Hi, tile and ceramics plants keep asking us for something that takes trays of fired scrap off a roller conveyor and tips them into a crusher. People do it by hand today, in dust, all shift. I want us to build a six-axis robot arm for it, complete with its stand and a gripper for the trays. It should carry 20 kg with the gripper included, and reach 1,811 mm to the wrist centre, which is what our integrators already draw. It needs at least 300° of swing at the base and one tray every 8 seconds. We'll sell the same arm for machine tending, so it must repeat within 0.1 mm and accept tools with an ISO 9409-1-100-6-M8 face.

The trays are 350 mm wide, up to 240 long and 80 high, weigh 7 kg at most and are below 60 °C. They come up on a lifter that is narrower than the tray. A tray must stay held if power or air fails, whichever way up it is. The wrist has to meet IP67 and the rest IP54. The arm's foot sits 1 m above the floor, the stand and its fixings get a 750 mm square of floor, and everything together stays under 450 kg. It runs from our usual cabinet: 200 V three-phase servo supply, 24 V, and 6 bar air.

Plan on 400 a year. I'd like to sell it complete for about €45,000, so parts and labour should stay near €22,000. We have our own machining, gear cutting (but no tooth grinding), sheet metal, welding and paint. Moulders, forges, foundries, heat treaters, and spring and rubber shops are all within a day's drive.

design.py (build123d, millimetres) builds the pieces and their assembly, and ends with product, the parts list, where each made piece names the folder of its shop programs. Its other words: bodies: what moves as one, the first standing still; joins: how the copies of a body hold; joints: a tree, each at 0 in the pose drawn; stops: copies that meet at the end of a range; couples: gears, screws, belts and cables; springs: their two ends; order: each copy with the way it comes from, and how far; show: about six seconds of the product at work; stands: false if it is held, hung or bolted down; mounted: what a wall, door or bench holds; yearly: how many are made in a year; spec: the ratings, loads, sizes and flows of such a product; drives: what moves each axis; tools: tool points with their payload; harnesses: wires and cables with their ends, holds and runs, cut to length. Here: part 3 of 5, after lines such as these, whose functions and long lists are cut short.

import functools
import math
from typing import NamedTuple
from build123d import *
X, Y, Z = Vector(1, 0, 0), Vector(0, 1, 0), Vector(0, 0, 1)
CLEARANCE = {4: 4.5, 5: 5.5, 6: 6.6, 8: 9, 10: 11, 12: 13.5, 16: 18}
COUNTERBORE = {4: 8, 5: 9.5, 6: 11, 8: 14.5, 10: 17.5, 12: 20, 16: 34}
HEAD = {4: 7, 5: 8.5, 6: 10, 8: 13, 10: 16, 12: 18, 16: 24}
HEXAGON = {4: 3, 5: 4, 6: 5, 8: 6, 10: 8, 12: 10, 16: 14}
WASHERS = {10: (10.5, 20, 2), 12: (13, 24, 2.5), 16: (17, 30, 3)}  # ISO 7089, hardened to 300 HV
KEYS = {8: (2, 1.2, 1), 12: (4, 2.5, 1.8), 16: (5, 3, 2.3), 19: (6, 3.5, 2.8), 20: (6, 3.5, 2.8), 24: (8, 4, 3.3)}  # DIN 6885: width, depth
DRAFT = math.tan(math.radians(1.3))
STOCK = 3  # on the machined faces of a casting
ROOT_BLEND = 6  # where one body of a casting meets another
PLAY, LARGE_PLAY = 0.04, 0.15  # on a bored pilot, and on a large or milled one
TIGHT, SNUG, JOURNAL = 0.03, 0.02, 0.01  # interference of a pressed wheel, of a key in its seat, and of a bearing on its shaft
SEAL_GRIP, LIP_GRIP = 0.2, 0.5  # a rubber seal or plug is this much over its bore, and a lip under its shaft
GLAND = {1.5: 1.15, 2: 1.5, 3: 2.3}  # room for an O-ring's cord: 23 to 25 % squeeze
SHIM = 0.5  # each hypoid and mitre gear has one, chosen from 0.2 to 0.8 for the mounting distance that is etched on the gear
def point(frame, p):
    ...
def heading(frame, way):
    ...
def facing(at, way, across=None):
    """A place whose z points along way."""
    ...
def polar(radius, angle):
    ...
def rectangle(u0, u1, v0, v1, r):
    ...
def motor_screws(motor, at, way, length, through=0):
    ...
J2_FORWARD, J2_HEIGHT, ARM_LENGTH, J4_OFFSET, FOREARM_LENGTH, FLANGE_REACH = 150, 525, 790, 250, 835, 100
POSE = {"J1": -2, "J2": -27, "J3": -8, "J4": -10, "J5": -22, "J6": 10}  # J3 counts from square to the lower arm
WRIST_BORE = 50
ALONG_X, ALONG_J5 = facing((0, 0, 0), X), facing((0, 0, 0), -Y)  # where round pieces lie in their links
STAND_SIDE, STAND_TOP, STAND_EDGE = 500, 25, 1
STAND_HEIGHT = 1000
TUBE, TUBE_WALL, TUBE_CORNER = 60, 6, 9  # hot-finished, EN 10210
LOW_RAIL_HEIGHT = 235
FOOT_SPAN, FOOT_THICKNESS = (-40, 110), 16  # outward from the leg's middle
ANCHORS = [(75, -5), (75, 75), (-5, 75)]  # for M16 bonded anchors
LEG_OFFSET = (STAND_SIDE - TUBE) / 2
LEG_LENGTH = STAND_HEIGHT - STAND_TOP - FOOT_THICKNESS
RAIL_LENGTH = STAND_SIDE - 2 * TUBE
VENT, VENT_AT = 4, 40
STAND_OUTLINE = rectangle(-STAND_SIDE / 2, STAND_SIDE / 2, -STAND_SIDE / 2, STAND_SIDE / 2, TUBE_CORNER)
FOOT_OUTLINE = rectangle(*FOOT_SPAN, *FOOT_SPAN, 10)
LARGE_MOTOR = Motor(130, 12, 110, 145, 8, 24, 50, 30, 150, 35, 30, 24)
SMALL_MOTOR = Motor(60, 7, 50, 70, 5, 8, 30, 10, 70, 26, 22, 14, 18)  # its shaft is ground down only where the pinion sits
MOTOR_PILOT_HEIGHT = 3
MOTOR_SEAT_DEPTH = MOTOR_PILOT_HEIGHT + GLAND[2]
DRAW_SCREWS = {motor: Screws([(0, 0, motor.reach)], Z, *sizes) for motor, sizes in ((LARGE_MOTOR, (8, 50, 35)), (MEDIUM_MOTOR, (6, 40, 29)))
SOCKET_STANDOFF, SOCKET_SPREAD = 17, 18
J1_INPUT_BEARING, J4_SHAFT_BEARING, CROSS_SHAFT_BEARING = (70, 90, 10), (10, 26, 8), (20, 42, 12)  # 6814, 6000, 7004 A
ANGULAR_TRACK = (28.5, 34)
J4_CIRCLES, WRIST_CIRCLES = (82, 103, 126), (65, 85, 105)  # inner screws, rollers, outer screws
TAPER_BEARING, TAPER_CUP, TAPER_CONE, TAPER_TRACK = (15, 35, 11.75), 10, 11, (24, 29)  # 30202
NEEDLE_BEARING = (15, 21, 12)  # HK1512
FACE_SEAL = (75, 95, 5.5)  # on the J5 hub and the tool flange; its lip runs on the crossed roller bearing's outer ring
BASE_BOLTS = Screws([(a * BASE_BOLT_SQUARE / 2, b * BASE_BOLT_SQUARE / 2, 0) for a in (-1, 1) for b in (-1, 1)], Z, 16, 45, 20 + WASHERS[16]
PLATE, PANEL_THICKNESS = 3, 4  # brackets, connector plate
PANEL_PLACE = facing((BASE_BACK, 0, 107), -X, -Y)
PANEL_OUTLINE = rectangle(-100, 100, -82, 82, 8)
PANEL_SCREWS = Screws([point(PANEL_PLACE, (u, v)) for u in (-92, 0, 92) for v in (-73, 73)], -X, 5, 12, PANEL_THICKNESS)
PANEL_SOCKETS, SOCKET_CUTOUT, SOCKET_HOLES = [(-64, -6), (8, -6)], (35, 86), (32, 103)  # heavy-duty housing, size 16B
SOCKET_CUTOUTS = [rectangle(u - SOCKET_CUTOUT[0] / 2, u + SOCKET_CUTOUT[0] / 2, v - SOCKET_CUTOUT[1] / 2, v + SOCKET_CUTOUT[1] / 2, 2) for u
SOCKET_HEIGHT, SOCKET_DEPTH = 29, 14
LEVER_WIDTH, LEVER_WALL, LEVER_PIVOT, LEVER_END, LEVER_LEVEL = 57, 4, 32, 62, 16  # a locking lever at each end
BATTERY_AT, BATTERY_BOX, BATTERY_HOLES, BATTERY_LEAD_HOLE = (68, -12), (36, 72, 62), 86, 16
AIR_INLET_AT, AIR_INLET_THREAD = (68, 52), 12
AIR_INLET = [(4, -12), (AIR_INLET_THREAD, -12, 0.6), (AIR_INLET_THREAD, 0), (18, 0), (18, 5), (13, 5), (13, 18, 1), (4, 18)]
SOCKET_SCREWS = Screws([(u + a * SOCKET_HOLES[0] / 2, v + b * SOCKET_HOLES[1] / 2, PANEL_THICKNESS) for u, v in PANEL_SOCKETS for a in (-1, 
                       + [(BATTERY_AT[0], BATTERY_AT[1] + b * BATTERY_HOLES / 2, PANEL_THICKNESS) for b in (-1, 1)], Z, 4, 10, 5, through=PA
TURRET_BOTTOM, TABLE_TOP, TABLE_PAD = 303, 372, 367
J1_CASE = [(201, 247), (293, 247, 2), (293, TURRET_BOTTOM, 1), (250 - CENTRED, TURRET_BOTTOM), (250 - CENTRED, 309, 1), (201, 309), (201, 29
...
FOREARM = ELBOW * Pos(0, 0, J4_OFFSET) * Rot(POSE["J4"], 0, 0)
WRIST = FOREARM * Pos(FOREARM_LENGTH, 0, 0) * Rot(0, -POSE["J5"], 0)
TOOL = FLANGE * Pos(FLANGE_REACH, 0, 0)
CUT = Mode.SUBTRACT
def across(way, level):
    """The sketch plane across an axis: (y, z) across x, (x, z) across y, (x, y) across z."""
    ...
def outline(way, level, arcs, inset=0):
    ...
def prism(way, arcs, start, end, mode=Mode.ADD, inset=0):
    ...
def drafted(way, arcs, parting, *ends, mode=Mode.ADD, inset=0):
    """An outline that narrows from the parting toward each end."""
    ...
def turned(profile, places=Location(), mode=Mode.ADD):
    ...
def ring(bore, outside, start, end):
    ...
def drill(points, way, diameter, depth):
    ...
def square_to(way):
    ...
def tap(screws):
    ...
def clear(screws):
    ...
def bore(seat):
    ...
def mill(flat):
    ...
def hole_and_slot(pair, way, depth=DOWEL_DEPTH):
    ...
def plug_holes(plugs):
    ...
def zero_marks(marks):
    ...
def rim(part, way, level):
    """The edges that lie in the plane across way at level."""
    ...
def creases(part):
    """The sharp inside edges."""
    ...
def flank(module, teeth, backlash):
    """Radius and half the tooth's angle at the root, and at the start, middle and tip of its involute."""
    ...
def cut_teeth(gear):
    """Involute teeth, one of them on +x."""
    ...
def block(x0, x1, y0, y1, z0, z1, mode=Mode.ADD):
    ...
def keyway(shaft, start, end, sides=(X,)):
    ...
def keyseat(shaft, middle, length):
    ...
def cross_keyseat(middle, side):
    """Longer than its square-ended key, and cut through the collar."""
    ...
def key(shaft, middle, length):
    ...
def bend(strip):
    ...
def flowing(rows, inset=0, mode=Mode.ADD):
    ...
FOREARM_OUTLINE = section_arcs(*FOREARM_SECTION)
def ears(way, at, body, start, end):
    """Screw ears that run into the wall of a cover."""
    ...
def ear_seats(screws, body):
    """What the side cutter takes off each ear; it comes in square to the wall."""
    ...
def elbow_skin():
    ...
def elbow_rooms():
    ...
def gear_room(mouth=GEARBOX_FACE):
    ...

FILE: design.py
def make_elbow_housing():
    with BuildPart() as elbow:
        add(elbow_skin())
        add(elbow_rooms(), mode=CUT)
        add(gear_room(), mode=CUT)
        mill(J3_MOTOR_PAD)
        mill(ELBOW_SOCKET_PAD)
        with Locations(J3_STOP_PLACE):
            (right, edge), (left, _) = J3_STOP_FLAT
            block(left, right, J3_CASE_FACE, edge, 0, STOCK, CUT)
        for seat in (J3_CASE_SEAT, J3_MOTOR_BORE, J3_MOTOR_SEAT, J4_REAR_SEAT, J4_MOTOR_SEAT, *REAR_SHAFT_SEATS):
            bore(seat)
        drill([(100, *ELBOW_CABLE_AT)], X, ELBOW_CABLE_HOLE, 200)
        drill(GEAR_COVER_DOWELS, X, DOWEL, DOWEL_DEPTH)
        for screws in (J3_CASE_SCREWS, J3_MOTOR_SCREWS, CAP_SCREWS, *SLEEVE_SCREWS, GEAR_COVER_SCREWS, ELBOW_SOCKET_SCREWS, J4_MOTOR_SCREWS, J4_COVER_SCREWS,
                       J4_BRACKET_SCREWS, J4_END_SCREWS, ELBOW_BRACKET_SCREWS, J3_STOP_SCREWS.within(J3_STOP_PLACE.inverse()), *(clip.screw for clip in ELBOW_CLIPS)):
            tap(screws)
        plug_holes(ELBOW_PLUGS)
        zero_marks(ELBOW_MARKS)
    return elbow.part


def cap_body(wall=0, start=SLEEVE_END):
    with BuildPart() as body:
        loft([*(outline(Y, y, CAP_OUTLINE, wall + (y - SLEEVE_END) * DRAFT) for y in (start, CAP_CREASE - wall / 3)),
              outline(Y, CAP_END - wall, CAP_OUTLINE, CAP_CHAMFER + wall / 2)], ruled=True)
        fillet(rim(body, Y, CAP_END - wall) + rim(body, Y, CAP_CREASE - wall / 3), 10 - wall)
        if wall:  # bosses for the screws
            turned([(0, start - 1), (18, start - 1), (22, CAP_END), (0, CAP_END)], [facing((x, 0, z), Y) for x, _, z in CAP_SCREWS.points], CUT)
    return body.part


def make_elbow_cap():
    with BuildPart() as cap:
        add(cap_body())
        add(cap_body(COVER_WALL, SLEEVE_END - 1), mode=CUT)
        clear(CAP_SCREWS)
    return cap.part


def j4_cover_body(wall=0, start=0):
    with BuildPart() as body:
        drafted(X, J4_COVER_OUTLINE, start, wall - J4_COVER_LENGTH, inset=wall - start * DRAFT)
        fillet(rim(body, X, wall - J4_COVER_LENGTH), 9 - wall)
    return body.part


def j4_cover_shell(start=0):
    with BuildPart() as shell:
        add(j4_cover_body(0, start))
        ears(X, J4_COVER_EARS, J4_COVER_OUTLINE, start, -EAR_CAST)
        add(j4_cover_body(COVER_WALL, start + 1), mode=CUT)
        prism(Y, J4_COVER_SLOT, 80, 110, CUT)
    return shell.part


def make_j4_motor_cover():
    with BuildPart() as cover:
        add(j4_cover_shell())
        for seat in ear_seats(J4_COVER_SCREWS, J4_COVER_OUTLINE):
            mill(seat)
        clear(J4_COVER_SCREWS)
    return cover.part


def gear_cover_skin():
    with BuildPart() as skin:
        drafted(X, GEARBOX_OUTLINE, GEARBOX_FACE, GEAR_COVER_FACE)
        fillet(rim(skin, X, GEAR_COVER_FACE), 2)
        turned(GEAR_COVER_BOSS, facing((0, 0, J4_OFFSET), X))
        fillet(creases(skin), ROOT_BLEND)
    return skin.part


def make_gear_cover():
    with BuildPart() as cover:
        add(gear_cover_skin())
        for seat in (J4_BEARING_SEAT, J4_SEAL_SEAT, *FRONT_SHAFT_SEATS):
            bore(seat)
        hole_and_slot(GEAR_COVER_DOWELS, -X)
        clear(GEAR_COVER_SCREWS)
        tap(J4_BEARING_SCREWS)
        plug_holes(GEAR_COVER_PLUGS)
        zero_marks(GEAR_COVER_MARKS)
    return cover.part


@functools.cache
def forearm_skin():
    with BuildPart() as skin:
        flowing(FOREARM_ROWS)
        prism(X, FOREARM_OUTLINE, FOREARM_ROWS[-1][0], FOREARM_END)
        loft([outline(Y, HATCH_FACE, HATCH_OUTLINE), outline(Y, HATCH_FACE + 24, HATCH_OUTLINE, -10)], ruled=True)
        drafted(Z, NECK_BOSS, NECK_BOSS_TOP - 22, NECK_BOSS_TOP)
    return skin.part


def forearm_room():
    start, end = FOREARM_ROOM_SPAN
    with BuildPart() as room:
        flowing([(start, *FOREARM_ROWS[1][1:]), *FOREARM_ROWS[1:]], FOREARM_WALL)
        prism(X, FOREARM_OUTLINE, FOREARM_ROWS[-1][0], end, inset=FOREARM_WALL)
        prism(X, FOREARM_MOUTH, end, FOREARM_END)
        prism(Y, HATCH_OUTLINE, HATCH_FACE, HATCH_FACE + 17, CUT)
        prism(Y, HATCH_WINDOW, HATCH_FACE, HATCH_FACE + 30)
        prism(Y, CLIP_BOSS, CLIP_BOSS_TOP, FOREARM_SECTION[1], CUT)
        prism(Z, NECK_BOSS, NECK_BOSS_TOP - 19, NECK_BOSS_TOP, CUT)
    return room.part


def make_forearm():
    with BuildPart() as forearm:
        add(forearm_skin())
        turned(FOREARM_SPIGOT, facing((0, 0, 0), X))
        add(forearm_room(), mode=CUT)
        drill([(NECK_START, 0, 0)], -X, WRIST_BORE, 20)
        hole_and_slot([(FOREARM_END, y, z) for y, z in CASE_DOWELS], X)
        for screws in (J4_WHEEL_SCREWS, CASE_SCREWS, HATCH_SCREWS, *(clip.screw for clip in (NECK_CLIP, *WRIST_CLIPS))):
            tap(screws)
        zero_marks(FOREARM_MARKS)
    return forearm.part


@functools.cache
def wrist_case_skin():
    with BuildPart() as skin:
        prism(X, FOREARM_OUTLINE, CASE_START, CASE_FLANGE + 1)
        for side in (-1, 1):
            split(bisect_by=Plane((CASE_FLANGE, 0, 0), z_dir=(1, 0, side * DRAFT)), keep=Keep.BOTTOM)
        flowing(CASE_ROWS)
        turned(ring(0, 2 * WRIST_RADIUS, CASE_OUTER, CASE_INNER), facing((FOREARM_LENGTH, 0, 0), Y))
    return skin.part

def make_wrist_case():
    with BuildPart() as case:
        add(wrist_case_skin())
        for flat in (WRIST_COVER_PAD, SPUR_POCKET, *CASE_NOTCHES):
            mill(flat)
        for seat in (J5_BEARING_SEAT, WRIST_COVER_GLAND, CASE_BORE, *PINION_SEATS):
            bore(seat)
        drill([(CASE_START, y, z) for y, z in CASE_DOWELS], -X, DOWEL, DOWEL_DEPTH)
        clear(CASE_SCREWS)
        for screws in (J5_BEARING_SCREWS, WRIST_COVER_SCREWS, RETAINER_SCREWS):
            tap(screws)
        plug_holes(CASE_PLUGS)
        zero_marks(CASE_MARKS)
    return case.part


def head_drum(profile, way):
    """One of the head's two drums; its back is drafted both ways."""
    with BuildPart() as drum:
        turned(profile, facing((0, 0, 0), way))
        for side in (-1, 1):
            split(bisect_by=Plane(way * (profile[0][1] + 0.5), z_dir=way + Z * side * DRAFT), keep=Keep.TOP)
    return drum.part


def make_wrist_head():
    with BuildPart() as head:
        add(head_drum(HEAD_SIDE, -Y))
        add(head_drum(HEAD_RING, X))
        mill(HEAD_SIDE_PAD)
        mill(HEAD_RELIEF)
        bore(HEAD_SIDE_SEAT)
        bore(HEAD_FRONT_SEAT)
        tap(J5_HUB_SCREWS)
        tap(J6_BEARING_SCREWS)
        plug_holes(HEAD_PLUGS)
        zero_marks(HEAD_MARKS)
    return head.part


# ======== Stand
def square_tube(length):
    with BuildPart() as tube:
        with BuildSketch():
            RectangleRounded(TUBE, TUBE, TUBE_CORNER)
            RectangleRounded(TUBE - 2 * TUBE_WALL, TUBE - 2 * TUBE_WALL, TUBE_CORNER - TUBE_WALL, mode=CUT)
        extrude(amount=length)
        drill([(TUBE / 2, 0, VENT_AT)], X, VENT, TUBE_WALL)
    return tube.part


def make_stand_leg():
    return square_tube(LEG_LENGTH)


def make_stand_rail():
    return square_tube(RAIL_LENGTH)


def stand_plate():
    with BuildPart() as plate:
        prism(Z, STAND_OUTLINE, -STAND_TOP, 0)
    return plate.part


def make_stand_top():
    with BuildPart() as top:
        add(stand_plate())
        chamfer(rim(top, Z, 0) + rim(top, Z, -STAND_TOP), STAND_EDGE)
        tap(BASE_BOLTS)
    return top.part


def make_stand_foot():
    with BuildPart() as foot:
        prism(Z, FOOT_OUTLINE, 0, FOOT_THICKNESS)
        with Locations(*ANCHORS):
            Hole(CLEARANCE[16] / 2)
    return foot.part


# ======== Sheet pieces
def make_connector_plate():
    with BuildPart() as plate:
        prism(Z, PANEL_OUTLINE, 0, PANEL_THICKNESS)
        for cutout in SOCKET_CUTOUTS:
            prism(Z, cutout, 0, PANEL_THICKNESS, CUT)
        with Locations(BATTERY_AT):
            Hole(BATTERY_LEAD_HOLE / 2)
        with Locations(AIR_INLET_AT):
            Hole(AIR_INLET_THREAD / 2 + 0.25)
        clear(PANEL_SCREWS.within(PANEL_PLACE))
        tap(SOCKET_SCREWS)
    return plate.part


def flat_piece(arcs, screws, thickness, start=0):
    """A flat piece on the face that these screws go into."""
    level, sense = Vector(screws.points[0]).dot(screws.way) + start, sum(screws.way)
    with BuildPart() as piece:
        extrude(outline(screws.way, level * sense, arcs), thickness, dir=screws.way)
        clear(screws)
    return piece.part


def make_cable_cover():
    return flat_piece(CABLE_COVER, CABLE_COVER_SCREWS, SHEET)


def make_hatch_gasket():
    with BuildPart() as gasket:
        add(flat_piece(HATCH_OUTLINE, HATCH_SCREWS, SHEET))
        prism(Y, HATCH_WINDOW, HATCH_FACE - SHEET, HATCH_FACE, CUT)
    return gasket.part


def make_hatch_cover():
    return flat_piece(HATCH_OUTLINE, HATCH_SCREWS, SHEET, SHEET)


def make_j4_end_cover():
    with BuildPart() as cover:
        add(flat_piece(J4_END_COVER, J4_END_SCREWS, SHEET))
        clear(J4_BRACKET_SCREWS)
        drill([GROMMET_AT], -X, GROMMET_HOLE, SHEET)
    return cover.part


def make_bearing_retainer():
    with BuildPart() as retainer:
        add(flat_piece(RETAINER_OUTLINE, RETAINER_SCREWS, PLATE, NIP))
        drill([seat.at for seat in PINION_SEATS], X, RETAINER_HOLE, RETAINER_SCREWS.grip)
    return retainer.part


def make_axis_bracket():
    with BuildPart() as bracket:
        bend(AXIS_BRACKET)
        clear(AXIS_BRACKET_SCREWS)
        for clip in AXIS_CLIPS:
            drill(clip.screw.points, clip.screw.way, CLEARANCE[clip.screw.size], PLATE)
    return bracket.part


def make_elbow_bracket():
    with BuildPart() as bracket:
        bend(ELBOW_BRACKET)
        clear(AXIS_BRACKET_SCREWS)
        for screws in (EARTH_SCREW, MOTOR_CLIP.screw):
            drill(screws.points, screws.way, CLEARANCE[screws.size], PLATE)
        for place, thread in ((TOOL_SOCKET_PLACE, TOOL_SOCKET_THREAD), (AIR_OUTLET_PLACE, AIR_INLET_THREAD)):
            drill([place.position], heading(place, Z), thread + 0.5, PLATE)
    return bracket.part


def make_loop_bracket():
    with BuildPart() as bracket:
        bend(LOOP_BRACKET)
        clear(LOOP_BRACKET_SCREWS.within(LOOP_BRACKET_PLACE))
        for clip in LOOP_CLIPS:
            drill(clip.screw.points, clip.screw.way, CLEARANCE[clip.screw.size], PLATE)
    return bracket.part


def make_gripper_guard():
    with BuildPart() as guard:
        bend(GUARD)
        for screws in GUARD_SCREWS:
            clear(screws.within(GUARD_PLACE))
        for slot in GUARD_SLOTS:
            prism(Z, slot, 0, SHEET, CUT)
    return guard.part


def make_tray_ledge():
    return flat_piece(LEDGE_OUTLINE, LEDGE_SCREWS, PLATE)


def make_tray_keeper():
    return flat_piece(KEEPER_OUTLINE, KEEPER_SCREWS, PLATE)


def make_finger_tip():
    return flat_piece(TIP_OUTLINE, TIP_SCREWS, TIP_THICKNESS)


def make_jaw_pad():
    with BuildPart() as pad:
        prism(Y, PAD_OUTLINE, FINGER_INNER - PAD_THICKNESS, FINGER_INNER)
    return pad.part


# ======== Turned and hobbed pieces
def round_piece(profile):
    with BuildPart() as piece:
        turned(profile)
    return piece.part


def keyed_gear(blank, gear, shaft):
    with BuildPart() as wheel:
        turned(blank)
        cut_teeth(gear)
        keyway(shaft, blank[0][1], blank[-1][1])
    return wheel.part


def make_cable_pipe():
    with BuildPart() as pipe:
        turned(CABLE_PIPE)
        clear(PIPE_SCREWS.within(PIPE_PLACE))
        tap(BASE_BRACKET_SCREWS.within(PIPE_PLACE))
    return pipe.part


def make_j1_centre_gear():
    with BuildPart() as wheel:
        turned(J1_GEAR_BLANK)
        cut_teeth(J1_GEAR)
        clear(J1_GEAR_SCREWS.within(J1_GEAR_PLACE))
    return wheel.part


def make_j1_pinion():
    return keyed_gear(J1_PINION_BLANK, J1_PINION, LARGE_MOTOR.shaft)


def make_motor_pinion():
    return keyed_gear(MOTOR_PINION_BLANK, MOTOR_PINION, SMALL_MOTOR.shaft)


def make_j4_first_wheel():
    return keyed_gear(FIRST_WHEEL_BLANK, FIRST_WHEEL, WHEEL_SEAT)


def make_j4_second_wheel():
    return keyed_gear(SECOND_WHEEL_BLANK, SECOND_WHEEL, WHEEL_SEAT)


def make_wrist_wheel():
    return keyed_gear(WRIST_WHEEL_BLANK, WRIST_WHEEL, WRIST_WHEEL_BORE)


def geared_shaft(profile, pinion):
    with BuildPart() as shaft:
        turned(profile)
        cut_teeth(pinion)
        mill(keyseat(WHEEL_SEAT, pinion.start - WHEEL_HUB / 2, WHEEL_KEY))
    return shaft.part


def make_j4_first_shaft():
    return geared_shaft(FIRST_SHAFT, FIRST_PINION)


def make_j4_second_shaft():
    return geared_shaft(SECOND_SHAFT, SECOND_PINION)


def make_j4_output_wheel():
    with BuildPart() as wheel:
        turned(J4_WHEEL_BLANK)
        cut_teeth(J4_WHEEL)
        clear(J4_WHEEL_SCREWS.within(ALONG_X))
        for pocket in spring_pockets(Z):
            mill(pocket)
        drill([(*SET_PIN_AT, J4_WHEEL.end)], Z, SET_PIN, J4_WHEEL.end - J4_WHEEL.start)
    return wheel.part


def make_j4_scissor_wheel():
    with BuildPart() as wheel:
        turned(SCISSOR_BLANK)
        cut_teeth(SCISSOR_WHEEL)
        for pocket in spring_pockets(-Z):
            mill(pocket)
        drill([(*SET_PIN_AT, SCISSOR_WHEEL.end)], Z, SET_PIN, SCISSOR_WHEEL.end - SCISSOR_WHEEL.start)
    return wheel.part


def make_scissor_spring():
    return round_piece(ring(SPRING_OUTSIDE - 2 * SPRING_WIRE, SPRING_OUTSIDE, 0, SPRING_FITTED))


def make_jaw_spring():
    return round_piece(ring(JAW_SPRING_OUTSIDE - 2 * JAW_SPRING_WIRE, JAW_SPRING_OUTSIDE, 0, JAW_SPRING_FITTED))


def make_j2_seal_carrier():
    return round_piece(J2_SEAL_CARRIER)


def make_j3_seal_carrier():
    return round_piece(J3_SEAL_CARRIER)


def make_stop_dog():
    return make_bolted(STOP_DOG, STOP_DOG_SCREW.within(STOP_DOG_PLACE))


def make_bearing_spacer():
    return round_piece(BEARING_SPACER)


def make_j5_hub():
    with BuildPart() as hub:
        turned(J5_HUB)
        clear(J5_HUB_SCREWS.within(ALONG_J5))
        tap(J5_RING_SCREWS.within(ALONG_J5))
    return hub.part


def make_cross_shaft():
    with BuildPart() as shaft:
        turned(CROSS_SHAFT)
        for middle in CROSS_SHAFT_KEYS:
            for side in KEY_SIDES:
                mill(cross_keyseat(middle, side))
    return shaft.part


def make_cross_shaft_spacer():
    return round_piece(CROSS_SHAFT_SPACER)


def make_ring_shim():
    with BuildPart() as shim:
        with BuildSketch():
            Circle(RING_SHIM[1] / 2)
            Circle(RING_SHIM[0] / 2, mode=CUT)
            with PolarLocations(WRIST_CIRCLES[0] / 2, len(FLANGE_SCREWS.points)):
                Circle(CLEARANCE[FLANGE_SCREWS.size] / 2, mode=CUT)
        extrude(amount=SHIM)
    return shim.part


def make_wrist_cover():
    with BuildPart() as cover:
        turned(WRIST_COVER)
        clear(WRIST_COVER_SCREWS.within(WRIST_COVER_PLACE))
    return cover.part


def make_tool_flange():
    with BuildPart() as flange:
        turned(TOOL_FLANGE)
        clear(FLANGE_SCREWS.within(ALONG_X))
        tap(TOOL_SCREWS.within(Pos(-FLANGE_REACH, 0) * ALONG_X))
        drill([(0, TOOL_DOWEL, FLANGE_REACH)], Z, DOWEL, DOWEL_DEPTH)
        zero_marks(FLANGE_MARKS)
    return flange.part


def make_gripper_adapter():
    with BuildPart() as adapter:
        turned(ADAPTER)
        mill(ADAPTER_SLOT)
        clear(TOOL_SCREWS.within(ALONG_X))
        tap(ISO_THREADS.within(ALONG_X))
        mill(TOOL_DOWEL_SLOT)
        drill([point(ALONG_X.inverse(), ISO_PIN_AT)], Z, ISO_PIN, DOWEL_DEPTH)
    return adapter.part


def make_centring_ring():
    return round_piece(CENTRING_RING)


def make_jaw_pinion():
    with BuildPart() as pinion:
        turned(JAW_PINION_BLANK)
        cut_teeth(JAW_PINION)
    return pinion.part


def make_jaw_rack():
    module, slope = JAW_PINION.module, math.tan(math.radians(20))
    half = (RACK_PITCH / 2 + JAW_PINION.backlash * module) / 2
    side = [(half - height * slope, height) for height in (-module, 1.25 * module)]
    with BuildPart() as rack:
        block(RACK_BACK, SLIDE_BACK, *RACK_SPAN, RACK_Z - RACK_SIDE / 2, RACK_Z + RACK_SIDE / 2)
        with BuildSketch(across(X, RACK_BACK)), Locations(*((k * RACK_PITCH, RACK_LINE) for k in range(RACK_GAPS[0], RACK_GAPS[1] + 1))):
            Polygon(*side, *((-u, v) for u, v in side[::-1]), align=None)
        extrude(amount=RACK_SIDE, mode=CUT)
        tap(RACK_SCREWS)
    return rack.part


# ======== Milled pieces
def make_motor_plate():
    with BuildPart() as plate:
        prism(X, FOREARM_OUTLINE, FOREARM_END, CASE_START)
        for seat in (MOTOR_PLATE_BORE, *WRIST_MOTOR_SEATS):
            bore(seat)
        hole_and_slot([(FOREARM_END, y, z) for y, z in CASE_DOWELS], -X, CASE_START - FOREARM_END)
        clear(CASE_SCREWS)
        for screws in WRIST_MOTOR_SCREWS.values():
            tap(screws)
    return plate.part


def make_j3_stop():
    with BuildPart() as stop:
        prism(Z, J3_STOP, 0, J3_STOP_HEIGHT)
        clear(J3_STOP_SCREWS)
        for stud in J3_BUFFER_STUDS:
            tap(stud)
    return stop.part


def make_gripper_plate():
    with BuildPart() as plate:
        prism(X, GRIPPER_OUTLINE, GRIPPER_BACK, GRIPPER_FRONT)
        bore(GRIPPER_SEAT)
        clear(GRIPPER_SCREWS)
        mill(ISO_PIN_SLOT)
        drill([LEAD_WAY_AT], X, LEAD_WAY, GRIPPER_FRONT - GRIPPER_BACK)
        for side in JAW_SIDES.values():
            tap(GUIDE_SCREWS.within(side))
            tap(CYLINDER_SCREWS.within(side))
        for screws in (*GUARD_SCREWS, VALVE_SCREWS, DISTRIBUTOR_SCREWS, RACK_GUIDE_SCREWS, PINION_THREAD, GRIPPER_CLIP.screw._replace(through=GRIPPER_FRONT - GRIPPER_BACK)):
            tap(screws)
    return plate.part


def make_jaw_slide():
    with BuildPart() as slide:
        prism(X, SLIDE_OUTLINE, SLIDE_BACK, SLIDE_FRONT)
        for screws in (CARRIAGE_SCREWS, LUG_SCREWS, FINGER_SCREWS, *SLIDE_RACK_SCREWS):
            clear(screws)
        tap(ANCHOR_THREADS)
    return slide.part


def make_rack_guide():
    with BuildPart() as guide:
        prism(X, RACK_GUIDE, GRIPPER_FRONT, SLIDE_BACK)
        mill(RACK_CHANNEL)
        clear(RACK_GUIDE_SCREWS)
        drill(PINION_THREAD.points, -X, PINION_PIN, PINION_PIN_LENGTH)
    return guide.part


def make_rod_lug():
    with BuildPart() as lug:
        prism(X, LUG_OUTLINE, LUG_BACK, SLIDE_BACK)
        tap(LUG_SCREWS)
        tap(ROD_THREAD)
    return lug.part


def make_jaw_finger():
    with BuildPart() as finger:
        prism(Y, FINGER_OUTLINE, FINGER_INNER, FINGER_OUTER)
        for screws in (FINGER_SCREWS, TIP_SCREWS, *FINGER_EDGE_SCREWS):
            tap(screws)
    return finger.part


# ======== Bought pieces
def make_screw(size, length):
    with BuildPart() as screw:  # ISO 4762
        turned([(0, -length), (size, -length, 0.5), (size, 0), (HEAD[size], 0), (HEAD[size], size, size / 10), (0, size)])
        with BuildSketch(Plane.XY.offset(size)):
            RegularPolygon(HEXAGON[size] / 2, 6, major_radius=False)
        extrude(amount=-0.55 * size, mode=CUT)
    return screw.part

def make_shoulder_screw():
    size, shoulder = PINION_THREAD.size, PINION_PIN - PLAY
    with BuildPart() as screw:
        turned([(0, -PINION_THREAD.length), (size, -PINION_THREAD.length, 0.5), (size, -2.6), (4.6, -2.6), (4.6, 0), (shoulder, 0), (shoulder, PINION_PIN_LENGTH),
                (13, PINION_PIN_LENGTH), (13, PINION_PIN_LENGTH + 5.5, 0.6), (0, PINION_PIN_LENGTH + 5.5)])
        with BuildSketch(screw.faces().sort_by(Axis.Z)[-1]):
            RegularPolygon(HEXAGON[5] / 2, 6, major_radius=False)
        extrude(amount=-3.3, mode=CUT)
    return screw.part


def make_nut(thread):
    flats, height, overall = NUTS[thread]
    with BuildPart() as nut:
        with BuildSketch():
            RegularPolygon(flats / 2, 6, major_radius=False)
        extrude(amount=height)
        turned([(0, 0), (0.94 * flats, 0), (0.94 * flats, overall, 0.6), (0, overall)])
        Hole(thread / 2)
    return nut.part


def make_shaft_nut(thread):
    _, outside, height = SHAFT_NUTS[thread]
    with BuildPart() as nut:
        with BuildSketch():
            Circle(outside / 2)
            Circle(thread / 2, mode=CUT)
            with PolarLocations(outside / 2, 4):
                Rectangle(3.4, 3.4, mode=CUT)
        extrude(amount=height)
    return nut.part


def make_square_key():
    shaft = CROSS_SHAFT_BEARING[0]
    side, sunk, _ = KEYS[shaft]
    with BuildPart() as piece:
        with Locations((shaft / 2 - sunk + side / 2, 0)):
            Box(side, side, CROSS_KEY)
    return piece.part


def make_washer(size):
    inside, outside, thickness = WASHERS[size]
    return round_piece(ring(inside, outside, 0, thickness))


def make_earth_lock_washer():
    inside, outside, thickness = LOCK_WASHER
    with BuildPart() as washer:
        with BuildSketch():
            Circle(outside / 2)
            Circle(inside / 2, mode=CUT)
            with PolarLocations(outside / 2, 11):
                Rectangle(2.4, thickness, mode=CUT)
        extrude(amount=thickness)
    return washer.part


def make_dowel(length, size=DOWEL):
    return round_piece([(0, 0), (size + JOURNAL, 0, 0.6), (size + JOURNAL, length, 0.6), (0, length)])  # m6


def make_key(shaft):
    with BuildPart() as piece:
        key(shaft, 0, WHEEL_KEY)
    return piece.part


def make_grease_plug():
    with BuildPart() as plug:
        turned([(0, -PLUG_LENGTH), (PLUG, -PLUG_LENGTH, 0.6), (PLUG, 0, 0.4), (0, 0)])
        with BuildSketch():
            RegularPolygon(HEXAGON[6] / 2, 6, major_radius=False)
        extrude(amount=-PLUG_LENGTH / 2, mode=CUT)
    return plug.part


def make_seal(size):
    shaft, outside, width = size
    lip = [(0.25, 0), (0.9, 0), (1, 0.1), (1, 0.9), (0.9, 1), (0.72, 1), (0.72, 0.28), (0.4, 0.28), (0.4, 0.95), (0.23, 0.95), (0, 0.72), (0.22, 0.28)]
    return round_piece([((1 - a) * (shaft - LIP_GRIP) + a * (outside + SEAL_GRIP), b * width) for a, b in lip])


def make_face_seal():
    shaft, outside, width = FACE_SEAL
    return round_piece([(shaft - SEAL_GRIP, 0), (outside, 0, 0.5), (outside, 4), (outside - 2, 4), (outside - 2, 1), (82, 1), (82, 2.5), (92, 4.8), (90, width + 0.2), (80, 4), (shaft - SEAL_GRIP, 4)])


def make_ball_ring(size, outer):
    inside, outside, width = size
    gap = inside + 0.36 * (outside - inside)
    track = [(gap, 0), (gap, 0.3 * width), (gap + 0.4 * width, width / 2), (gap, 0.7 * width), (gap, width)]
    if not outer:
        return round_piece([(inside, 0, 0.3), *track, (inside, width, 0.3)])
    land = inside + 0.64 * (outside - inside)
    shield = [(land, 0), (land, 0.1 * width), (gap, 0.1 * width)]
    inner_side = [*shield, *track[1:-1], *((d, width - z) for d, z in shield[::-1])]
    return round_piece([(outside, 0, 0.3), (outside, width, 0.3), *((d + 0.1, z) for d, z in inner_side[::-1])])


def make_angular_ring(outer):
    """The outer ring takes its thrust at z = 0."""
    (inside, outside, width), (small, large) = CROSS_SHAFT_BEARING, ANGULAR_TRACK
    track = [(small, 0), (small, 0.3 * width), (large, 0.7 * width), (large, width)]
    if outer:
        return round_piece([(outside, 0, 0.6), (outside, width, 0.3), *((d + PLAY, z) for d, z in track[::-1])])
    return round_piece([(inside, 0, 0.3), *track, (inside, width, 0.6)])


def make_roller_ring(size, circles, screw, outer):
    inside, outside, width = size
    track = [(circles[1] + d, width * f) for d, f in ((0, 0), (0, 0.25), (width / 2, 0.5), (0, 0.75), (0, 1))]
    with BuildPart() as piece:
        if outer:
            turned([(outside, 0, 0.6), (outside, width, 0.6), *((d + 0.2, z) for d, z in track[::-1])])
            with Locations((0, 0, width)), PolarLocations(circles[2] / 2, len(screw.points)):
                CounterBoreHole(CLEARANCE[screw.size] / 2, COUNTERBORE[screw.size] / 2, width - screw.grip)
        else:
            turned([(inside, 0, 0.6), *track, (inside, width, 0.6)])
            with PolarLocations(circles[0] / 2, len(screw.points)):
                Hole(CLEARANCE[screw.size] / 2)
    return piece.part


def make_taper_ring(cup):
    inside, outside, width = TAPER_BEARING
    small, large = TAPER_TRACK
    if cup:
        return round_piece([(small + 0.1, 0), (outside, 0, 0.4), (outside, TAPER_CUP, 0.4), (large + 0.1, TAPER_CUP)])
    start = width - TAPER_CONE
    return round_piece([(inside, start, 0.3), (small + (large - small) * start / TAPER_CUP, start), (large, TAPER_CUP), (small - 2, width), (inside, width, 0.3)])


def make_needle_bearing():
    inside, outside, width = NEEDLE_BEARING
    return round_piece([(inside + PLAY, 0), (outside, 0, 0.6), (outside, width, 0.6), (inside + PLAY, width)])


def motor_sockets(motor):
    """Mouth and way out of the power socket and of the encoder socket."""
    if motor is SMALL_MOTOR:
        return [((0, a * 12, -(motor.stator + motor.brake + motor.encoder + 4)), -Z) for a in (1, -1)]
    x = motor.flange / 2 + SOCKET_STANDOFF
    return [((x, SOCKET_SPREAD, 8 - motor.stator), Z), ((x, -SOCKET_SPREAD, 8 - motor.stator - motor.brake), Z)]


def socket_stub(motor, index):
    (x, y, z), way = motor_sockets(motor)[index]
    size = (26, 20)[index] if x else (18, 15)[index]
    turned([(0, -34 if x else -6), (size, -34 if x else -6), (size, 0, 0.5), (0, 0)], facing((x, y, z), way))
    if x:
        block(motor.flange * 0.3, x, y - 8, y + 8, z - 32, z - 12)


def octagon(motor, level):
    with BuildSketch(Plane.XY.offset(level)) as sketch:
        RegularPolygon(motor.flange / 2 - 0.5, 8, major_radius=False, rotation=22.5)
    return sketch.sketch


def make_motor_stator(motor):
    half = motor.flange / 2
    with BuildPart() as stator:
        prism(Z, rectangle(-half, half, -half, half, motor.flange / 10), -motor.plate, 0)
        extrude(octagon(motor, -motor.stator), motor.stator - motor.plate)
        turned([(0, 0), (motor.pilot, 0), (motor.pilot, MOTOR_PILOT_HEIGHT, 0.5), (0, MOTOR_PILOT_HEIGHT)])
        turned(ring(0, half + 1, 6 - motor.stator, -motor.plate - 4), mode=CUT)
        Hole(motor.spindle / 2 + 0.03)
        clear(motor_screws(motor, (0, 0, 0), -Z, 0))
    return stator.part


def make_motor_rotor(motor):
    with BuildPart() as rotor:
        turned(ring(0, motor.spindle, -motor.stator - motor.brake - 5, motor.shoulder))
        turned([(0, motor.shoulder), (motor.shaft, motor.shoulder), (motor.shaft, motor.reach, 0.5), (0, motor.reach)])
        turned(ring(0, motor.flange / 2, 6.1 - motor.stator, -motor.plate - 4.1))
        turned(ring(0, motor.flange * 0.7, -motor.stator - 4, -motor.stator - 1))  # brake disc
        key(motor.shaft, motor.reach - 1.5 - motor.key / 2, motor.key)
        if motor in DRAW_SCREWS:
            tap(DRAW_SCREWS[motor])
    return rotor.part


def make_motor_brake(motor):
    with BuildPart() as brake:
        extrude(octagon(motor, -motor.stator), -motor.brake)
        turned(ring(0, motor.flange * 0.7 + 2, -motor.stator - 4.2, -motor.stator), mode=CUT)
        turned(ring(0, motor.spindle + 2, -motor.stator - motor.brake, -motor.stator), mode=CUT)
        if motor is not SMALL_MOTOR:
            socket_stub(motor, 0)
    return brake.part


def make_motor_encoder(motor):
    top = -motor.stator - motor.brake
    with BuildPart() as encoder:
        turned([(0, top - motor.encoder), (motor.flange * 0.84, top - motor.encoder, 3), (motor.flange * 0.9, top), (motor.spindle + 1, top), (motor.spindle + 1, top - 6), (0, top - 6)])
        for index in (0, 1) if motor is SMALL_MOTOR else (1,):
            socket_stub(motor, index)
    return encoder.part


def make_bolted(profile, cleared=None, tapped=None):
    with BuildPart() as piece:
        turned(profile)
        if cleared:
            clear(cleared)
        if tapped:
            tap(tapped)
    return piece.part


def make_j1_reducer_case():
    with BuildPart() as case:
        turned(J1_CASE)
        clear(J1_CASE_SCREWS)
        plug_holes(J1_DRAINS)
    return case.part


def make_keyed(profile, shaft, start, end, sides=(X,)):
    with BuildPart() as piece:
        turned(profile)
        keyway(shaft, start, end, sides)
    return piece.part


def make_hypoid_pinion():
    with BuildPart() as pinion:
        turned(HYPOID_PINION)
        mill(keyseat(WRIST_WHEEL_BORE, WRIST_WHEEL_START / 2, WHEEL_KEY))
    return pinion.part


def make_mitre_gear(hub, tapped=None):
    pitch, slant = MITRE.module * MITRE.teeth / 2, math.sqrt(0.5)
    cone, depth = pitch / slant, 1.25 * MITRE.module * slant
    toe = 1 - MITRE.end / cone
    side = flank(MITRE.module, MITRE.teeth / slant, MITRE.backlash)
    side[0] = (side[0][0] - 0.5, side[0][1])
    heel = [Vector(u * slant, v, 2 * pitch - u * slant) for u, v in (polar(r, a) for r, a in [*side, *((r, -a) for r, a in side[::-1])])]

    def section(share):
        p = [corner * share for corner in heel]
        return Wire([Edge.make_line(*p[:2]), Edge.make_three_point_arc(*p[1:4]), Edge.make_line(*p[3:5]), Edge.make_three_point_arc(*p[4:7]), Edge.make_line(*p[6:]), Edge.make_line(p[7], p[0])])

    tooth = Solid.make_loft([section(toe + 0.004), section(0.996)], ruled=True)
    with BuildPart() as gear:
        turned([MITRE_DISH, (2 * (pitch - depth) * toe, (pitch + depth) * toe), (2 * (pitch - depth), pitch + depth), MITRE_BACK, *hub])
        with PolarLocations(0, MITRE.teeth):
            add(tooth)
        if tapped:
            tap(tapped)
        else:
            keyway(hub[-1][0], hub[-1][1], hub[-2][1], KEY_SIDES)
    return gear.part


def make_clip(size):
    outer = size / 2 + CLIP_BAND
    with BuildPart() as clip:
        prism(Y, [(0, outer, outer)], -CLIP_WIDTH / 2, CLIP_WIDTH / 2)
        prism(Z, rectangle(1, outer + 14, -CLIP_WIDTH / 2, CLIP_WIDTH / 2, 2), 0, CLIP_TAB)
        prism(Y, [(0, outer, size / 2)], -CLIP_WIDTH / 2, CLIP_WIDTH / 2, CUT)
        clear(Clip(Location(), size).screw)
    return clip.part


def make_hose_strap():
    with BuildPart() as strap:
        prism(X, FOREARM_OUTLINE, *STRAP_SPAN, inset=-STRAP_THICKNESS)
        prism(X, [(*STRAP_EYE[1:], CONDUIT / 2 + STRAP_THICKNESS), (STRAP_EYE[1], FOREARM_SECTION[2] - 20, 24)], *STRAP_SPAN)
        prism(X, FOREARM_OUTLINE, *STRAP_SPAN, CUT)
        prism(X, [(*STRAP_EYE[1:], CONDUIT / 2)], *STRAP_SPAN, CUT)
    return strap.part


def make_core_plug():
    return make_bolted(CORE_PLUG, tapped=CORE_PLUG_SCREW)


def make_buffer():
    return make_bolted(BUFFER, BUFFER_SCREW.within(BUFFER_PLACE))


def make_j3_buffer():
    (diameter, height), stud = J3_BUFFER, J3_BUFFER_STUDS[0]
    return round_piece([(0, -stud.length), (stud.size, -stud.length, 0.5), (stud.size, 0), (diameter, 0), (diameter, height, 1), (0, height)])


def make_stop_pin():
    inside, outside, length = STOP_PIN
    with BuildPart() as pin:
        turned([(inside, 0), (outside + 2 * PLAY, 0, 1.5), (outside + 2 * PLAY, length, 1.5), (inside, length)])
        block(0, outside, -1, 1, 0, length, CUT)
    return pin.part


def make_o_ring(inside, cord):
    with BuildPart() as seal:
        Torus((inside + cord) / 2, cord / 2)
    return seal.part


def make_wear_sleeve():
    return round_piece(WEAR_SLEEVE)


def make_cable_bush():
    return round_piece(CABLE_BUSH)


def make_grommet(hole, inside, length=5):
    return round_piece([(inside, -length), (hole + SEAL_GRIP, -length, 0.6), (hole + SEAL_GRIP, 0), (hole + 5, 0), (hole + 5, 2, 0.8), (inside, 2, 0.5)])


def make_shim(size):
    return round_piece(ring(size[0] + 0.1, size[1], 0, SHIM))


def make_base_socket(columns, rows):
    (width, length), (_, pitch) = SOCKET_CUTOUT, SOCKET_HOLES
    with BuildPart() as socket:
        with BuildSketch():
            RectangleRounded(width + 7, pitch + 10, 4)
        extrude(amount=SOCKET_SCREWS.grip)
        with BuildSketch():
            RectangleRounded(width + 7, length + 7, 4)
        extrude(amount=SOCKET_HEIGHT)
        with BuildSketch():
            RectangleRounded(width - 2, length - 2, 3)
        extrude(amount=-SOCKET_DEPTH)
        with BuildSketch(Plane.XY.offset(SOCKET_HEIGHT)):
            RectangleRounded(width + 1, length + 1, 2)
            Rectangle(width - 6, length - 10, mode=CUT)
            with GridLocations((width - 8) / columns, (length - 14) / rows, columns, rows):
                Rectangle(2, 2)
        extrude(amount=-SOCKET_DEPTH, mode=CUT)
        for a in (-1, 1):
            pivot, handle = (a * LEVER_PIVOT, LEVER_LEVEL), (a * (LEVER_END - 3), LEVER_LEVEL)
            for arcs in ([(*pivot, 3)], [(*handle, 2.5)]):
                prism(X, arcs, -LEVER_WIDTH / 2, LEVER_WIDTH / 2)
            for b in (-1, 1):
                prism(X, [(*pivot, 8), (*handle, 3)], b * LEVER_WIDTH / 2, b * (LEVER_WIDTH / 2 - LEVER_WALL))
        with GridLocations(*SOCKET_HOLES, 2, 2):
            Hole(CLEARANCE[4] / 2)
    return socket.part


def make_battery_box():
    width, length, height = BATTERY_BOX
    with BuildPart() as box:
        with BuildSketch():
            RectangleRounded(width, BATTERY_HOLES + 12, 6)
        extrude(amount=SOCKET_SCREWS.grip)
        with BuildSketch():
            RectangleRounded(width, length, 5)
        extrude(amount=height)
        fillet(rim(box, Z, height), 3)
        with GridLocations(0, BATTERY_HOLES, 1, 2):
            Hole(CLEARANCE[4] / 2)
    return box.part


def make_air_inlet():
    return round_piece(AIR_INLET)


def make_elbow_socket():
    with BuildPart() as socket:
        prism(Z, ELBOW_SOCKET, *HOOD_SPAN[:2])
        add(flat_piece(ELBOW_SOCKET_FLANGE, ELBOW_SOCKET_SCREWS, ELBOW_SOCKET_SCREWS.grip))
    return socket.part


def make_elbow_plug():
    with BuildPart() as hood:
        loft([outline(Z, z, arcs) for z, arcs in zip(HOOD_SPAN[1:], HOOD_OUTLINES)], ruled=True)
        turned(HOOD_GLAND, facing(HOOD_GLAND_AT, HOOD_GLAND_WAY))
    return hood.part


def guide_section(grow=0):
    half = [(0, 7.5), (6, 7.5), (8, 5.5), (10, 5.5), (12, 7.5), (15 + grow, 7.5)]
    corners = [(x, z + grow) for x, z in half] + [(x, -z - grow) for x, z in half[::-1]]
    return Face(Wire.make_polygon([(x, 0, z) for x, z in corners]))


def make_guide_rail():
    with BuildPart() as rail:
        extrude(guide_section(), GUIDE_LENGTH / 2, both=True)
        clear(GUIDE_SCREWS.within(Pos(GRIPPER_FRONT, GUIDE_Y, GUIDE_Z)))
    return rail.part


def make_guide_carriage():
    gap, length, width = CARRIAGE
    with BuildPart() as carriage:
        block(gap, SLIDE_BACK - GRIPPER_FRONT, -length / 2, length / 2, -width / 2, width / 2)
        extrude(guide_section(0.03), length, both=True, mode=CUT)
        tap(CARRIAGE_THREADS)
    return carriage.part


def make_cylinder_body():
    start, end = CYLINDER_SPAN
    with BuildPart() as body:
        prism(Y, rectangle(GRIPPER_FRONT, GRIPPER_FRONT + CYLINDER_SIDE, -CYLINDER_HEIGHT / 2, CYLINDER_HEIGHT / 2, 1.5), start, end)
        turned([(0, PISTON - JAW_STROKE), (CYLINDER_BORE, PISTON - JAW_STROKE), (CYLINDER_BORE, PISTON + PISTON_WIDTH), (ROD + 0.06, PISTON + PISTON_WIDTH), (ROD + 0.06, end), (0, end)],
               facing((CYLINDER_X, 0, 0), Y), CUT)
        drill([(x, end, z) for x, z in SWITCH_SLOTS], Y, SWITCH_SLOT, end - start)
        turned(FITTING, [Pos(CYLINDER_X, y, CYLINDER_HEIGHT / 2) for y in CYLINDER_PORTS])
        clear(CYLINDER_SCREWS)
    return body.part


def make_cylinder_rod():
    back, tip = PISTON + PISTON_WIDTH, ROD_END + ROD_THREAD.length
    with BuildPart() as rod:
        turned([(0, PISTON), (CYLINDER_BORE - 0.06, PISTON), (CYLINDER_BORE - 0.06, back), (ROD, back), (ROD, ROD_END), (ROD_THREAD.size, ROD_END), (ROD_THREAD.size, tip, 0.6), (0, tip)],
               facing((CYLINDER_X, 0, 0), Y))
    return rod.part


def make_valve():
    with BuildPart() as valve:
        prism(X, VALVE_OUTLINE, GRIPPER_BACK - VALVE_DEPTH, GRIPPER_BACK)
        turned(FITTING, [*(Pos(at) for at in VALVE_OUTLETS), facing(VALVE_SOCKET, -Y)])
        clear(VALVE_SCREWS)
        tap(VALVE_PORT)
    return valve.part


def make_cylinder_switch():
    (side, length), level = SWITCH, SWITCH_LEAD[2]
    with BuildPart() as switch:
        prism(Y, [(0, 0, SWITCH_SLOT / 2)], -length / 2, length / 2)
        prism(Y, rectangle(-side / 2, side / 2, level - side / 2, level + side / 2, 0.5), -length / 2, length / 2)
    return switch.part


def make_distributor():
    with BuildPart() as box:
        prism(X, DISTRIBUTOR_OUTLINE, GRIPPER_BACK - DISTRIBUTOR_DEPTH, GRIPPER_BACK)
        turned(ring(0, 12, -SOCKET_STUB, 0), facing(DISTRIBUTOR_INLET, -Y))
        turned(ring(0, 10, -SOCKET_STUB, 0), [facing(at, -X) for at in DISTRIBUTOR_PORTS])
        clear(DISTRIBUTOR_SCREWS)
    return box.part


def make_spring_anchor():
    size, length = ANCHOR_THREADS.size, ANCHOR_THREADS.length
    with BuildPart() as anchor:
        turned([(0, -length), (size, -length, 0.5), (size, 0), (ANCHOR_COLLAR, 0), (ANCHOR_COLLAR, ANCHOR_HEIGHT, 1.5), (0, ANCHOR_HEIGHT)])
        for side in (-1, 1):
            block(*sorted((side * 1.5, side * ANCHOR_COLLAR)), -ANCHOR_COLLAR, ANCHOR_COLLAR, 2, ANCHOR_HEIGHT, CUT)
        drill([(ANCHOR_COLLAR / 2, 0, ANCHOR_EYE_LEVEL)], X, ANCHOR_EYE, ANCHOR_COLLAR)
    return anchor.part


# ======== Copies, in the order of assembly
COPIES, BODIES, JOINS, LAID, CLOSED_BY = {}, {"frame": []}, [], {}, {}


def last(piece):
    return f"{piece}-{len(COPIES[piece])}"


def copy_of(piece, body, place):
    COPIES.setdefault(piece, []).append(place)
    BODIES.setdefault(body, []).append(last(piece))
    return last(piece)


def step(names, frame, way, travel):
    return [{"put": names, "from": heading(frame, way), "travel": travel}]


def put(piece, body, places, way=Z, travel=60, **joins):
    """Copies come from way, in their own frame; press="Turret" joins them to the last turret."""
    places = places if isinstance(places, list) else [places]
    names = [copy_of(piece, body, place) for place in places]
    JOINS.extend([name, last(other), how] for name in names for how, other in joins.items())
    return step(names, places[0], way, travel)


def and_out(steps, *moves):
    """The last piece has no straight way in, and comes round a corner."""
    *before, straight = steps
    return [*before, {"put": straight["put"], "path": [straight["from"] * straight["travel"], *moves]}]


def unit(parts, place, way=Z, travel=60):
    """The parts of a bought unit: (piece, body) or (piece, body, a place of its own)."""
    return step([copy_of(piece, body, own[0] if own else place) for piece, body, *own in parts], place, way, travel)


def pressed(*pairs):
    JOINS.extend([last(a), last(b), "press"] for a, b in pairs)
    return []


def screw_in(screws, body, frame, travel=0):
    places = [frame * facing(Vector(p) + screws.way * screws.grip, screws.way, square_to(screws.way)) for p in screws.points]
    return put(f"Screw M{screws.size}x{screws.length}", body, places, Z, travel or screws.length + screws.sink + 5)


def on_washers(washer, screws, body, frame):
    under = screws.grip - WASHERS[screws.size][2]
    return put(washer, body, [frame * facing(Vector(p) + screws.way * under, screws.way) for p in screws.points], Z, 20) + screw_in(screws, body, frame)


def clip_on(clip, body, frame, **screw):
    """It is wrapped round the bundle that already lies there, and its screw closes it."""
    steps = put(f"Cable clip {clip.size}", body, frame * clip.place, Z, 30) + screw_in(clip.screw._replace(**screw), body, frame)
    CLOSED_BY[steps[0]["put"][0]] = steps[1]["put"][0]
    return steps


def nut_behind(screws, body, bracket):
    return put(f"Nut M{screws.size}", body, bracket * facing(screws.points[0] - screws.way * PLATE, -screws.way, square_to(screws.way)), Z, 15)


def bracket_clip(clip, body, bracket):
    return clip_on(clip, body, bracket, length=14) + nut_behind(clip.screw, body, bracket)


def earth_screw(screws, body, frame):
    return put("Earth lock washer", body, frame * facing(screws.points[0], screws.way), Z, 15) + screw_in(screws, body, frame)


def bulkhead(piece, nut, body, place, thickness):
    return put(piece, body, place, Z, 45) + put(nut, body, place * facing(Z * -thickness, -Z), Z, 20)


def lay(harness, steps):
    """That harness is laid after these steps."""
    LAID[harness] = steps[-1]["put"][-1]
    return steps


def o_ring(seat, cord, body, frame):
    """It lies on the first floor of a seat, against the wall."""
    size, depth = seat.steps[0]
    return put(f"O-ring {size - 2 * cord:g}x{cord:g}", body, frame * facing(Vector(seat.at) - seat.way * (depth - GLAND[cord] / 2), seat.way), Z, 330)


def plug_in(plugs, body, frame):
    return [s for at, way, _ in plugs for s in put("Grease plug", body, frame * facing(at, way, square_to(way)), Z, 15)]


def group(name, frame, way, travel, *steps):
    return [{"group": name, "steps": [s for some in steps for s in some]}, *step([f"@{name}"], frame, way, travel)]


def servo(size, body, rotor, place, keyed_to, travel=60):
    turning = facing(place.position, heading(place, Z), heading(keyed_to, X))
    return unit([(f"{size} motor stator", body), (f"{size} motor rotor", rotor, turning), (f"{size} motor brake", body), (f"{size} motor encoder", body)], place, -Z, travel)


def geared_servo(joint, size, body, place, pinion, pinion_place, travel):
    return group(f"{joint} motor", place, -Z, travel, servo(size, body, f"{joint} rotor", place, pinion_place),
                 put(pinion, f"{joint} rotor", pinion_place, heading(pinion_place.inverse() * place, Z), 40, glue=f"{size} motor rotor"))  # keyed, with retaining compound


def input_servo(joint, size, motor, body, reducer, travel):
    """The reducer's input gear is drawn onto the motor's shaft, and goes in and out with the motor."""
    place, rotor = MOTOR_PLACES[joint], f"{joint} rotor"
    return group(f"{joint} motor", place, -Z, travel, servo(size, body, rotor, place, reducer), put(f"{joint} reducer input", rotor, reducer, -Z), screw_in(DRAW_SCREWS[motor], rotor, place))


def input_seal(joint, body, casting, travel):
    place, carrier = MOTOR_PLACES[joint] * Pos(0, 0, MOTOR_SEAT_DEPTH), f"{joint} seal carrier"
    return group(carrier, place, Z, travel, put(carrier, body, place, press=casting), put(f"{joint} input seal", body, place * Pos(0, 0, 0.5), -Z, press=carrier))


def meshed(place, gear, mate, at):
    """The place of a mate at that point, turned so that its teeth stand in the gaps of the gear at place."""
    local = point(place.inverse(), at)
    angle = math.degrees(math.atan2(local.Y, local.X))
    return place * Pos(local) * Rot(0, 0, angle * (1 + gear.teeth / mate.teeth) + 180 + 180 / mate.teeth)


def ball_bearing(name, fixed, turning, place, way, travel=40):
    return unit([(f"{name} outer ring", fixed), (f"{name} inner ring", turning)], place, way, travel)


J1_PINION_PLACE = meshed(TURRET, J1_GEAR, J1_PINION, point(TURRET, (*J1_MOTOR_AT[:2], J1_GEAR_LEVEL - 1)))
SECOND_PLACE = meshed(FOREARM * ALONG_X, J4_WHEEL, SECOND_PINION, point(ELBOW, (0, SECOND_Y, TRAIN_Z)))
FIRST_PLACE = meshed(SECOND_PLACE, SECOND_WHEEL, FIRST_PINION, point(ELBOW, (0, FIRST_Y, TRAIN_Z)))
J4_PINION_PLACE = meshed(FIRST_PLACE, FIRST_WHEEL, MOTOR_PINION, point(ELBOW, Vector(J4_MOTOR_AT) + X * SMALL_MOTOR.shoulder))
HYPOID_PLACES = {j: FOREARM * facing((POCKET_FLOOR - NIP, y, z), X) for j, (y, z) in PINION_AXES.items()}
MOTOR_PLACES = {"J1": TURRET * facing(J1_MOTOR_AT, -Z, X), "J2": TURRET * facing(J2_MOTOR_AT, -Y, -Z), "J3": ELBOW * facing(J3_MOTOR_AT, -Y, -Z),
                "J4": ELBOW * facing(J4_MOTOR_AT, X), **{j: FOREARM * facing(at, X) for j, at in WRIST_MOTORS.items()}}
CROSS_PLACE = WRIST * ALONG_J5 * Rot(0, 0, 180 / MITRE.teeth - POSE["J6"])
JAW_PINION_PLACE = TOOL * facing((0, 0, PINION_Z), X)
PANEL, LOOP, REAR = BASE * PANEL_PLACE, TURRET * LOOP_BRACKET_PLACE, ELBOW * ELBOW_BRACKET_PLACE


def stand():
    """The arm is built and wired on an open trestle, with the underside of its base free, and goes onto the stand last."""
    corners = [Rot(0, 0, 90 * k) for k in range(4)]
    steps = put("Stand foot", "frame", [c * Pos(LEG_OFFSET, LEG_OFFSET) for c in corners])
    steps += put("Stand leg", "frame", [Pos(point(c, (LEG_OFFSET, LEG_OFFSET, FOOT_THICKNESS))) * Rot(0, 0, 90) for c in corners])
    for height in (LOW_RAIL_HEIGHT, STAND_HEIGHT - STAND_TOP - TUBE / 2):
        for k, c in enumerate(corners):
            steps += put("Stand rail", "frame", c * facing((RAIL_LENGTH / 2, LEG_OFFSET, height), -X, -Z), -Y)
            JOINS.extend([last("Stand rail"), f"Stand leg-{n % 4 + 1}", "weld"] for n in (k, k + 1))  # MIG fillets
    steps += put("Stand top", "frame", BASE)
    for n in range(1, 5):
        JOINS.extend([[f"Stand leg-{n}", f"Stand foot-{n}", "weld"], [f"Stand leg-{n}", "Stand top-1", "weld"], [f"Stand rail-{n + 4}", "Stand top-1", "weld"]])
    return group("stand", BASE, -Z, 60, steps) + base_bolts()


def base_bolts():
    """Each comes in from its corner, under the turret and the cable loops."""
    return [{"put": straight["put"], "path": [Z * straight["travel"], heading(BASE, Vector(at) * 2)]}
            for at in BASE_BOLTS.points for straight in on_washers("Washer", BASE_BOLTS._replace(points=[at]), "frame", BASE)]


def j1_input():
    """The reducer's input comes loose. It stands on the press's table for its bearing, and then slides into the reducer."""
    return group("J1 input", TURRET, Z, 60,
                 put("J1 reducer input", "J1 input", TURRET),
                 put("J1 centre gear", "J1 input", TURRET * J1_GEAR_PLACE),
                 screw_in(J1_GEAR_SCREWS, "J1 input", TURRET),
                 ball_bearing("J1 input bearing", "turret", "J1 input", TURRET * Pos(0, 0, TURRET_BOTTOM + J1_ROOM.steps[1][1]), Z),
                 pressed(("J1 input bearing inner ring", "J1 reducer input")))

def swivel():
    return [
        *put("Base", "frame", BASE),
        *put("Stop pin", "frame", BASE * facing(Vector(BASE_PIN_AT) - Z * STOP_PIN_DEPTH, Z, -X), press="Base"),
        *group("swivel", BASE, Z, 60,
               put("Turret", "turret", TURRET),
               put("Pipe seal", "turret", TURRET * facing((0, 0, TURRET_BOTTOM + J1_ROOM.steps[3][1]), -Z), Z, 70, press="Turret"),
               put("Stop pin", "turret", TURRET * facing(Vector(TURRET_PIN_AT) + Z * STOP_PIN_DEPTH, -Z), press="Turret"),
               o_ring(J1_ROOM, 3, "turret", TURRET),
               group("J1 reducer", TURRET, -Z, 70,
                     unit([("J1 reducer case", "turret"), ("J1 reducer carrier", "frame", BASE)], TURRET),
                     plug_in(J1_DRAINS, "turret", TURRET),
                     j1_input()),
               screw_in(J1_CASE_SCREWS, "turret", TURRET),
               put("O-ring {}x{}".format(*PIPE_O_RING), "frame", BASE * Pos(0, 0, PIPE_O_RING_LEVEL), -Z)),
        *screw_in(J1_CARRIER_SCREWS, "frame", BASE),
        *group("cable pipe", BASE, -Z, 380,
               put("Cable pipe", "frame", BASE * PIPE_PLACE),
               put("Axis bracket", "frame", BASE * BASE_BRACKET_PLACE),
               screw_in(BASE_BRACKET_SCREWS, "frame", BASE)),
        *screw_in(PIPE_SCREWS, "frame", BASE),
    ]


def shoulder():
    reducer = TURRET * J2_CASE_PLACE
    return [
        *plug_in(TURRET_PLUGS, "turret", TURRET),
        *put("Loop bracket", "turret", LOOP),
        *screw_in(LOOP_BRACKET_SCREWS, "turret", TURRET),
        *o_ring(J1_MOTOR_SEAT, 2, "turret", TURRET),
        *geared_servo("J1", "Large", "turret", MOTOR_PLACES["J1"], "J1 pinion", J1_PINION_PLACE, 330),
        *screw_in(J1_MOTOR_SCREWS, "turret", TURRET),
        *input_seal("J2", "turret", "Turret", 160),
        *o_ring(J2_CASE_SEAT, 3, "turret", TURRET),
        *unit([("J2 reducer case", "turret"), ("J2 reducer carrier", "arm", ARM * J2_CARRIER_PLACE)], reducer, -Z, 140),
        *screw_in(J2_CASE_SCREWS, "turret", TURRET),
        *o_ring(J2_MOTOR_SEAT, 2, "turret", TURRET),
        *input_servo("J2", "Large", LARGE_MOTOR, "turret", reducer, 240),
        *screw_in(J2_MOTOR_SCREWS, "turret", TURRET),
        *group("lower arm", ARM, -Y, 60,
               put("Lower arm", "arm", ARM),
               *(put("Core plug", "arm", place, press="Lower arm") + screw_in(CORE_PLUG_SCREW, "arm", place) for place in (ARM * facing((0, ARM_INNER, z), Y) for z in CORE_HOLES)),
               put("Buffer", "arm", ARM * BUFFER_PLACE),
               screw_in(BUFFER_SCREW, "arm", ARM)),
        *on_washers("Washer M12", J2_CARRIER_SCREWS, "arm", ARM),
    ]


def j4_shaft_bearing(shaft, place, level, way):
    return ball_bearing("J4 shaft bearing", "elbow", shaft, place * Pos(0, 0, level), way) + pressed(("J4 shaft bearing inner ring", shaft))


def j4_shaft(which, place, pinion, travel):
    """Its wheel and both its bearings are pressed on at the bench."""
    body = shaft = f"J4 {which} shaft"
    steps = [put(shaft, body, place), put("Key", body, place * Pos(0, 0, pinion.start - WHEEL_HUB / 2), X, 20, press=shaft), put(f"J4 {which} wheel", body, place, -Z, press=shaft)]
    return group(shaft, place, Z, travel, *steps, j4_shaft_bearing(shaft, place, GEARBOX_FLOOR - J4_SHAFT_BEARING[2], -Z), j4_shaft_bearing(shaft, place, GEARBOX_FACE, Z))
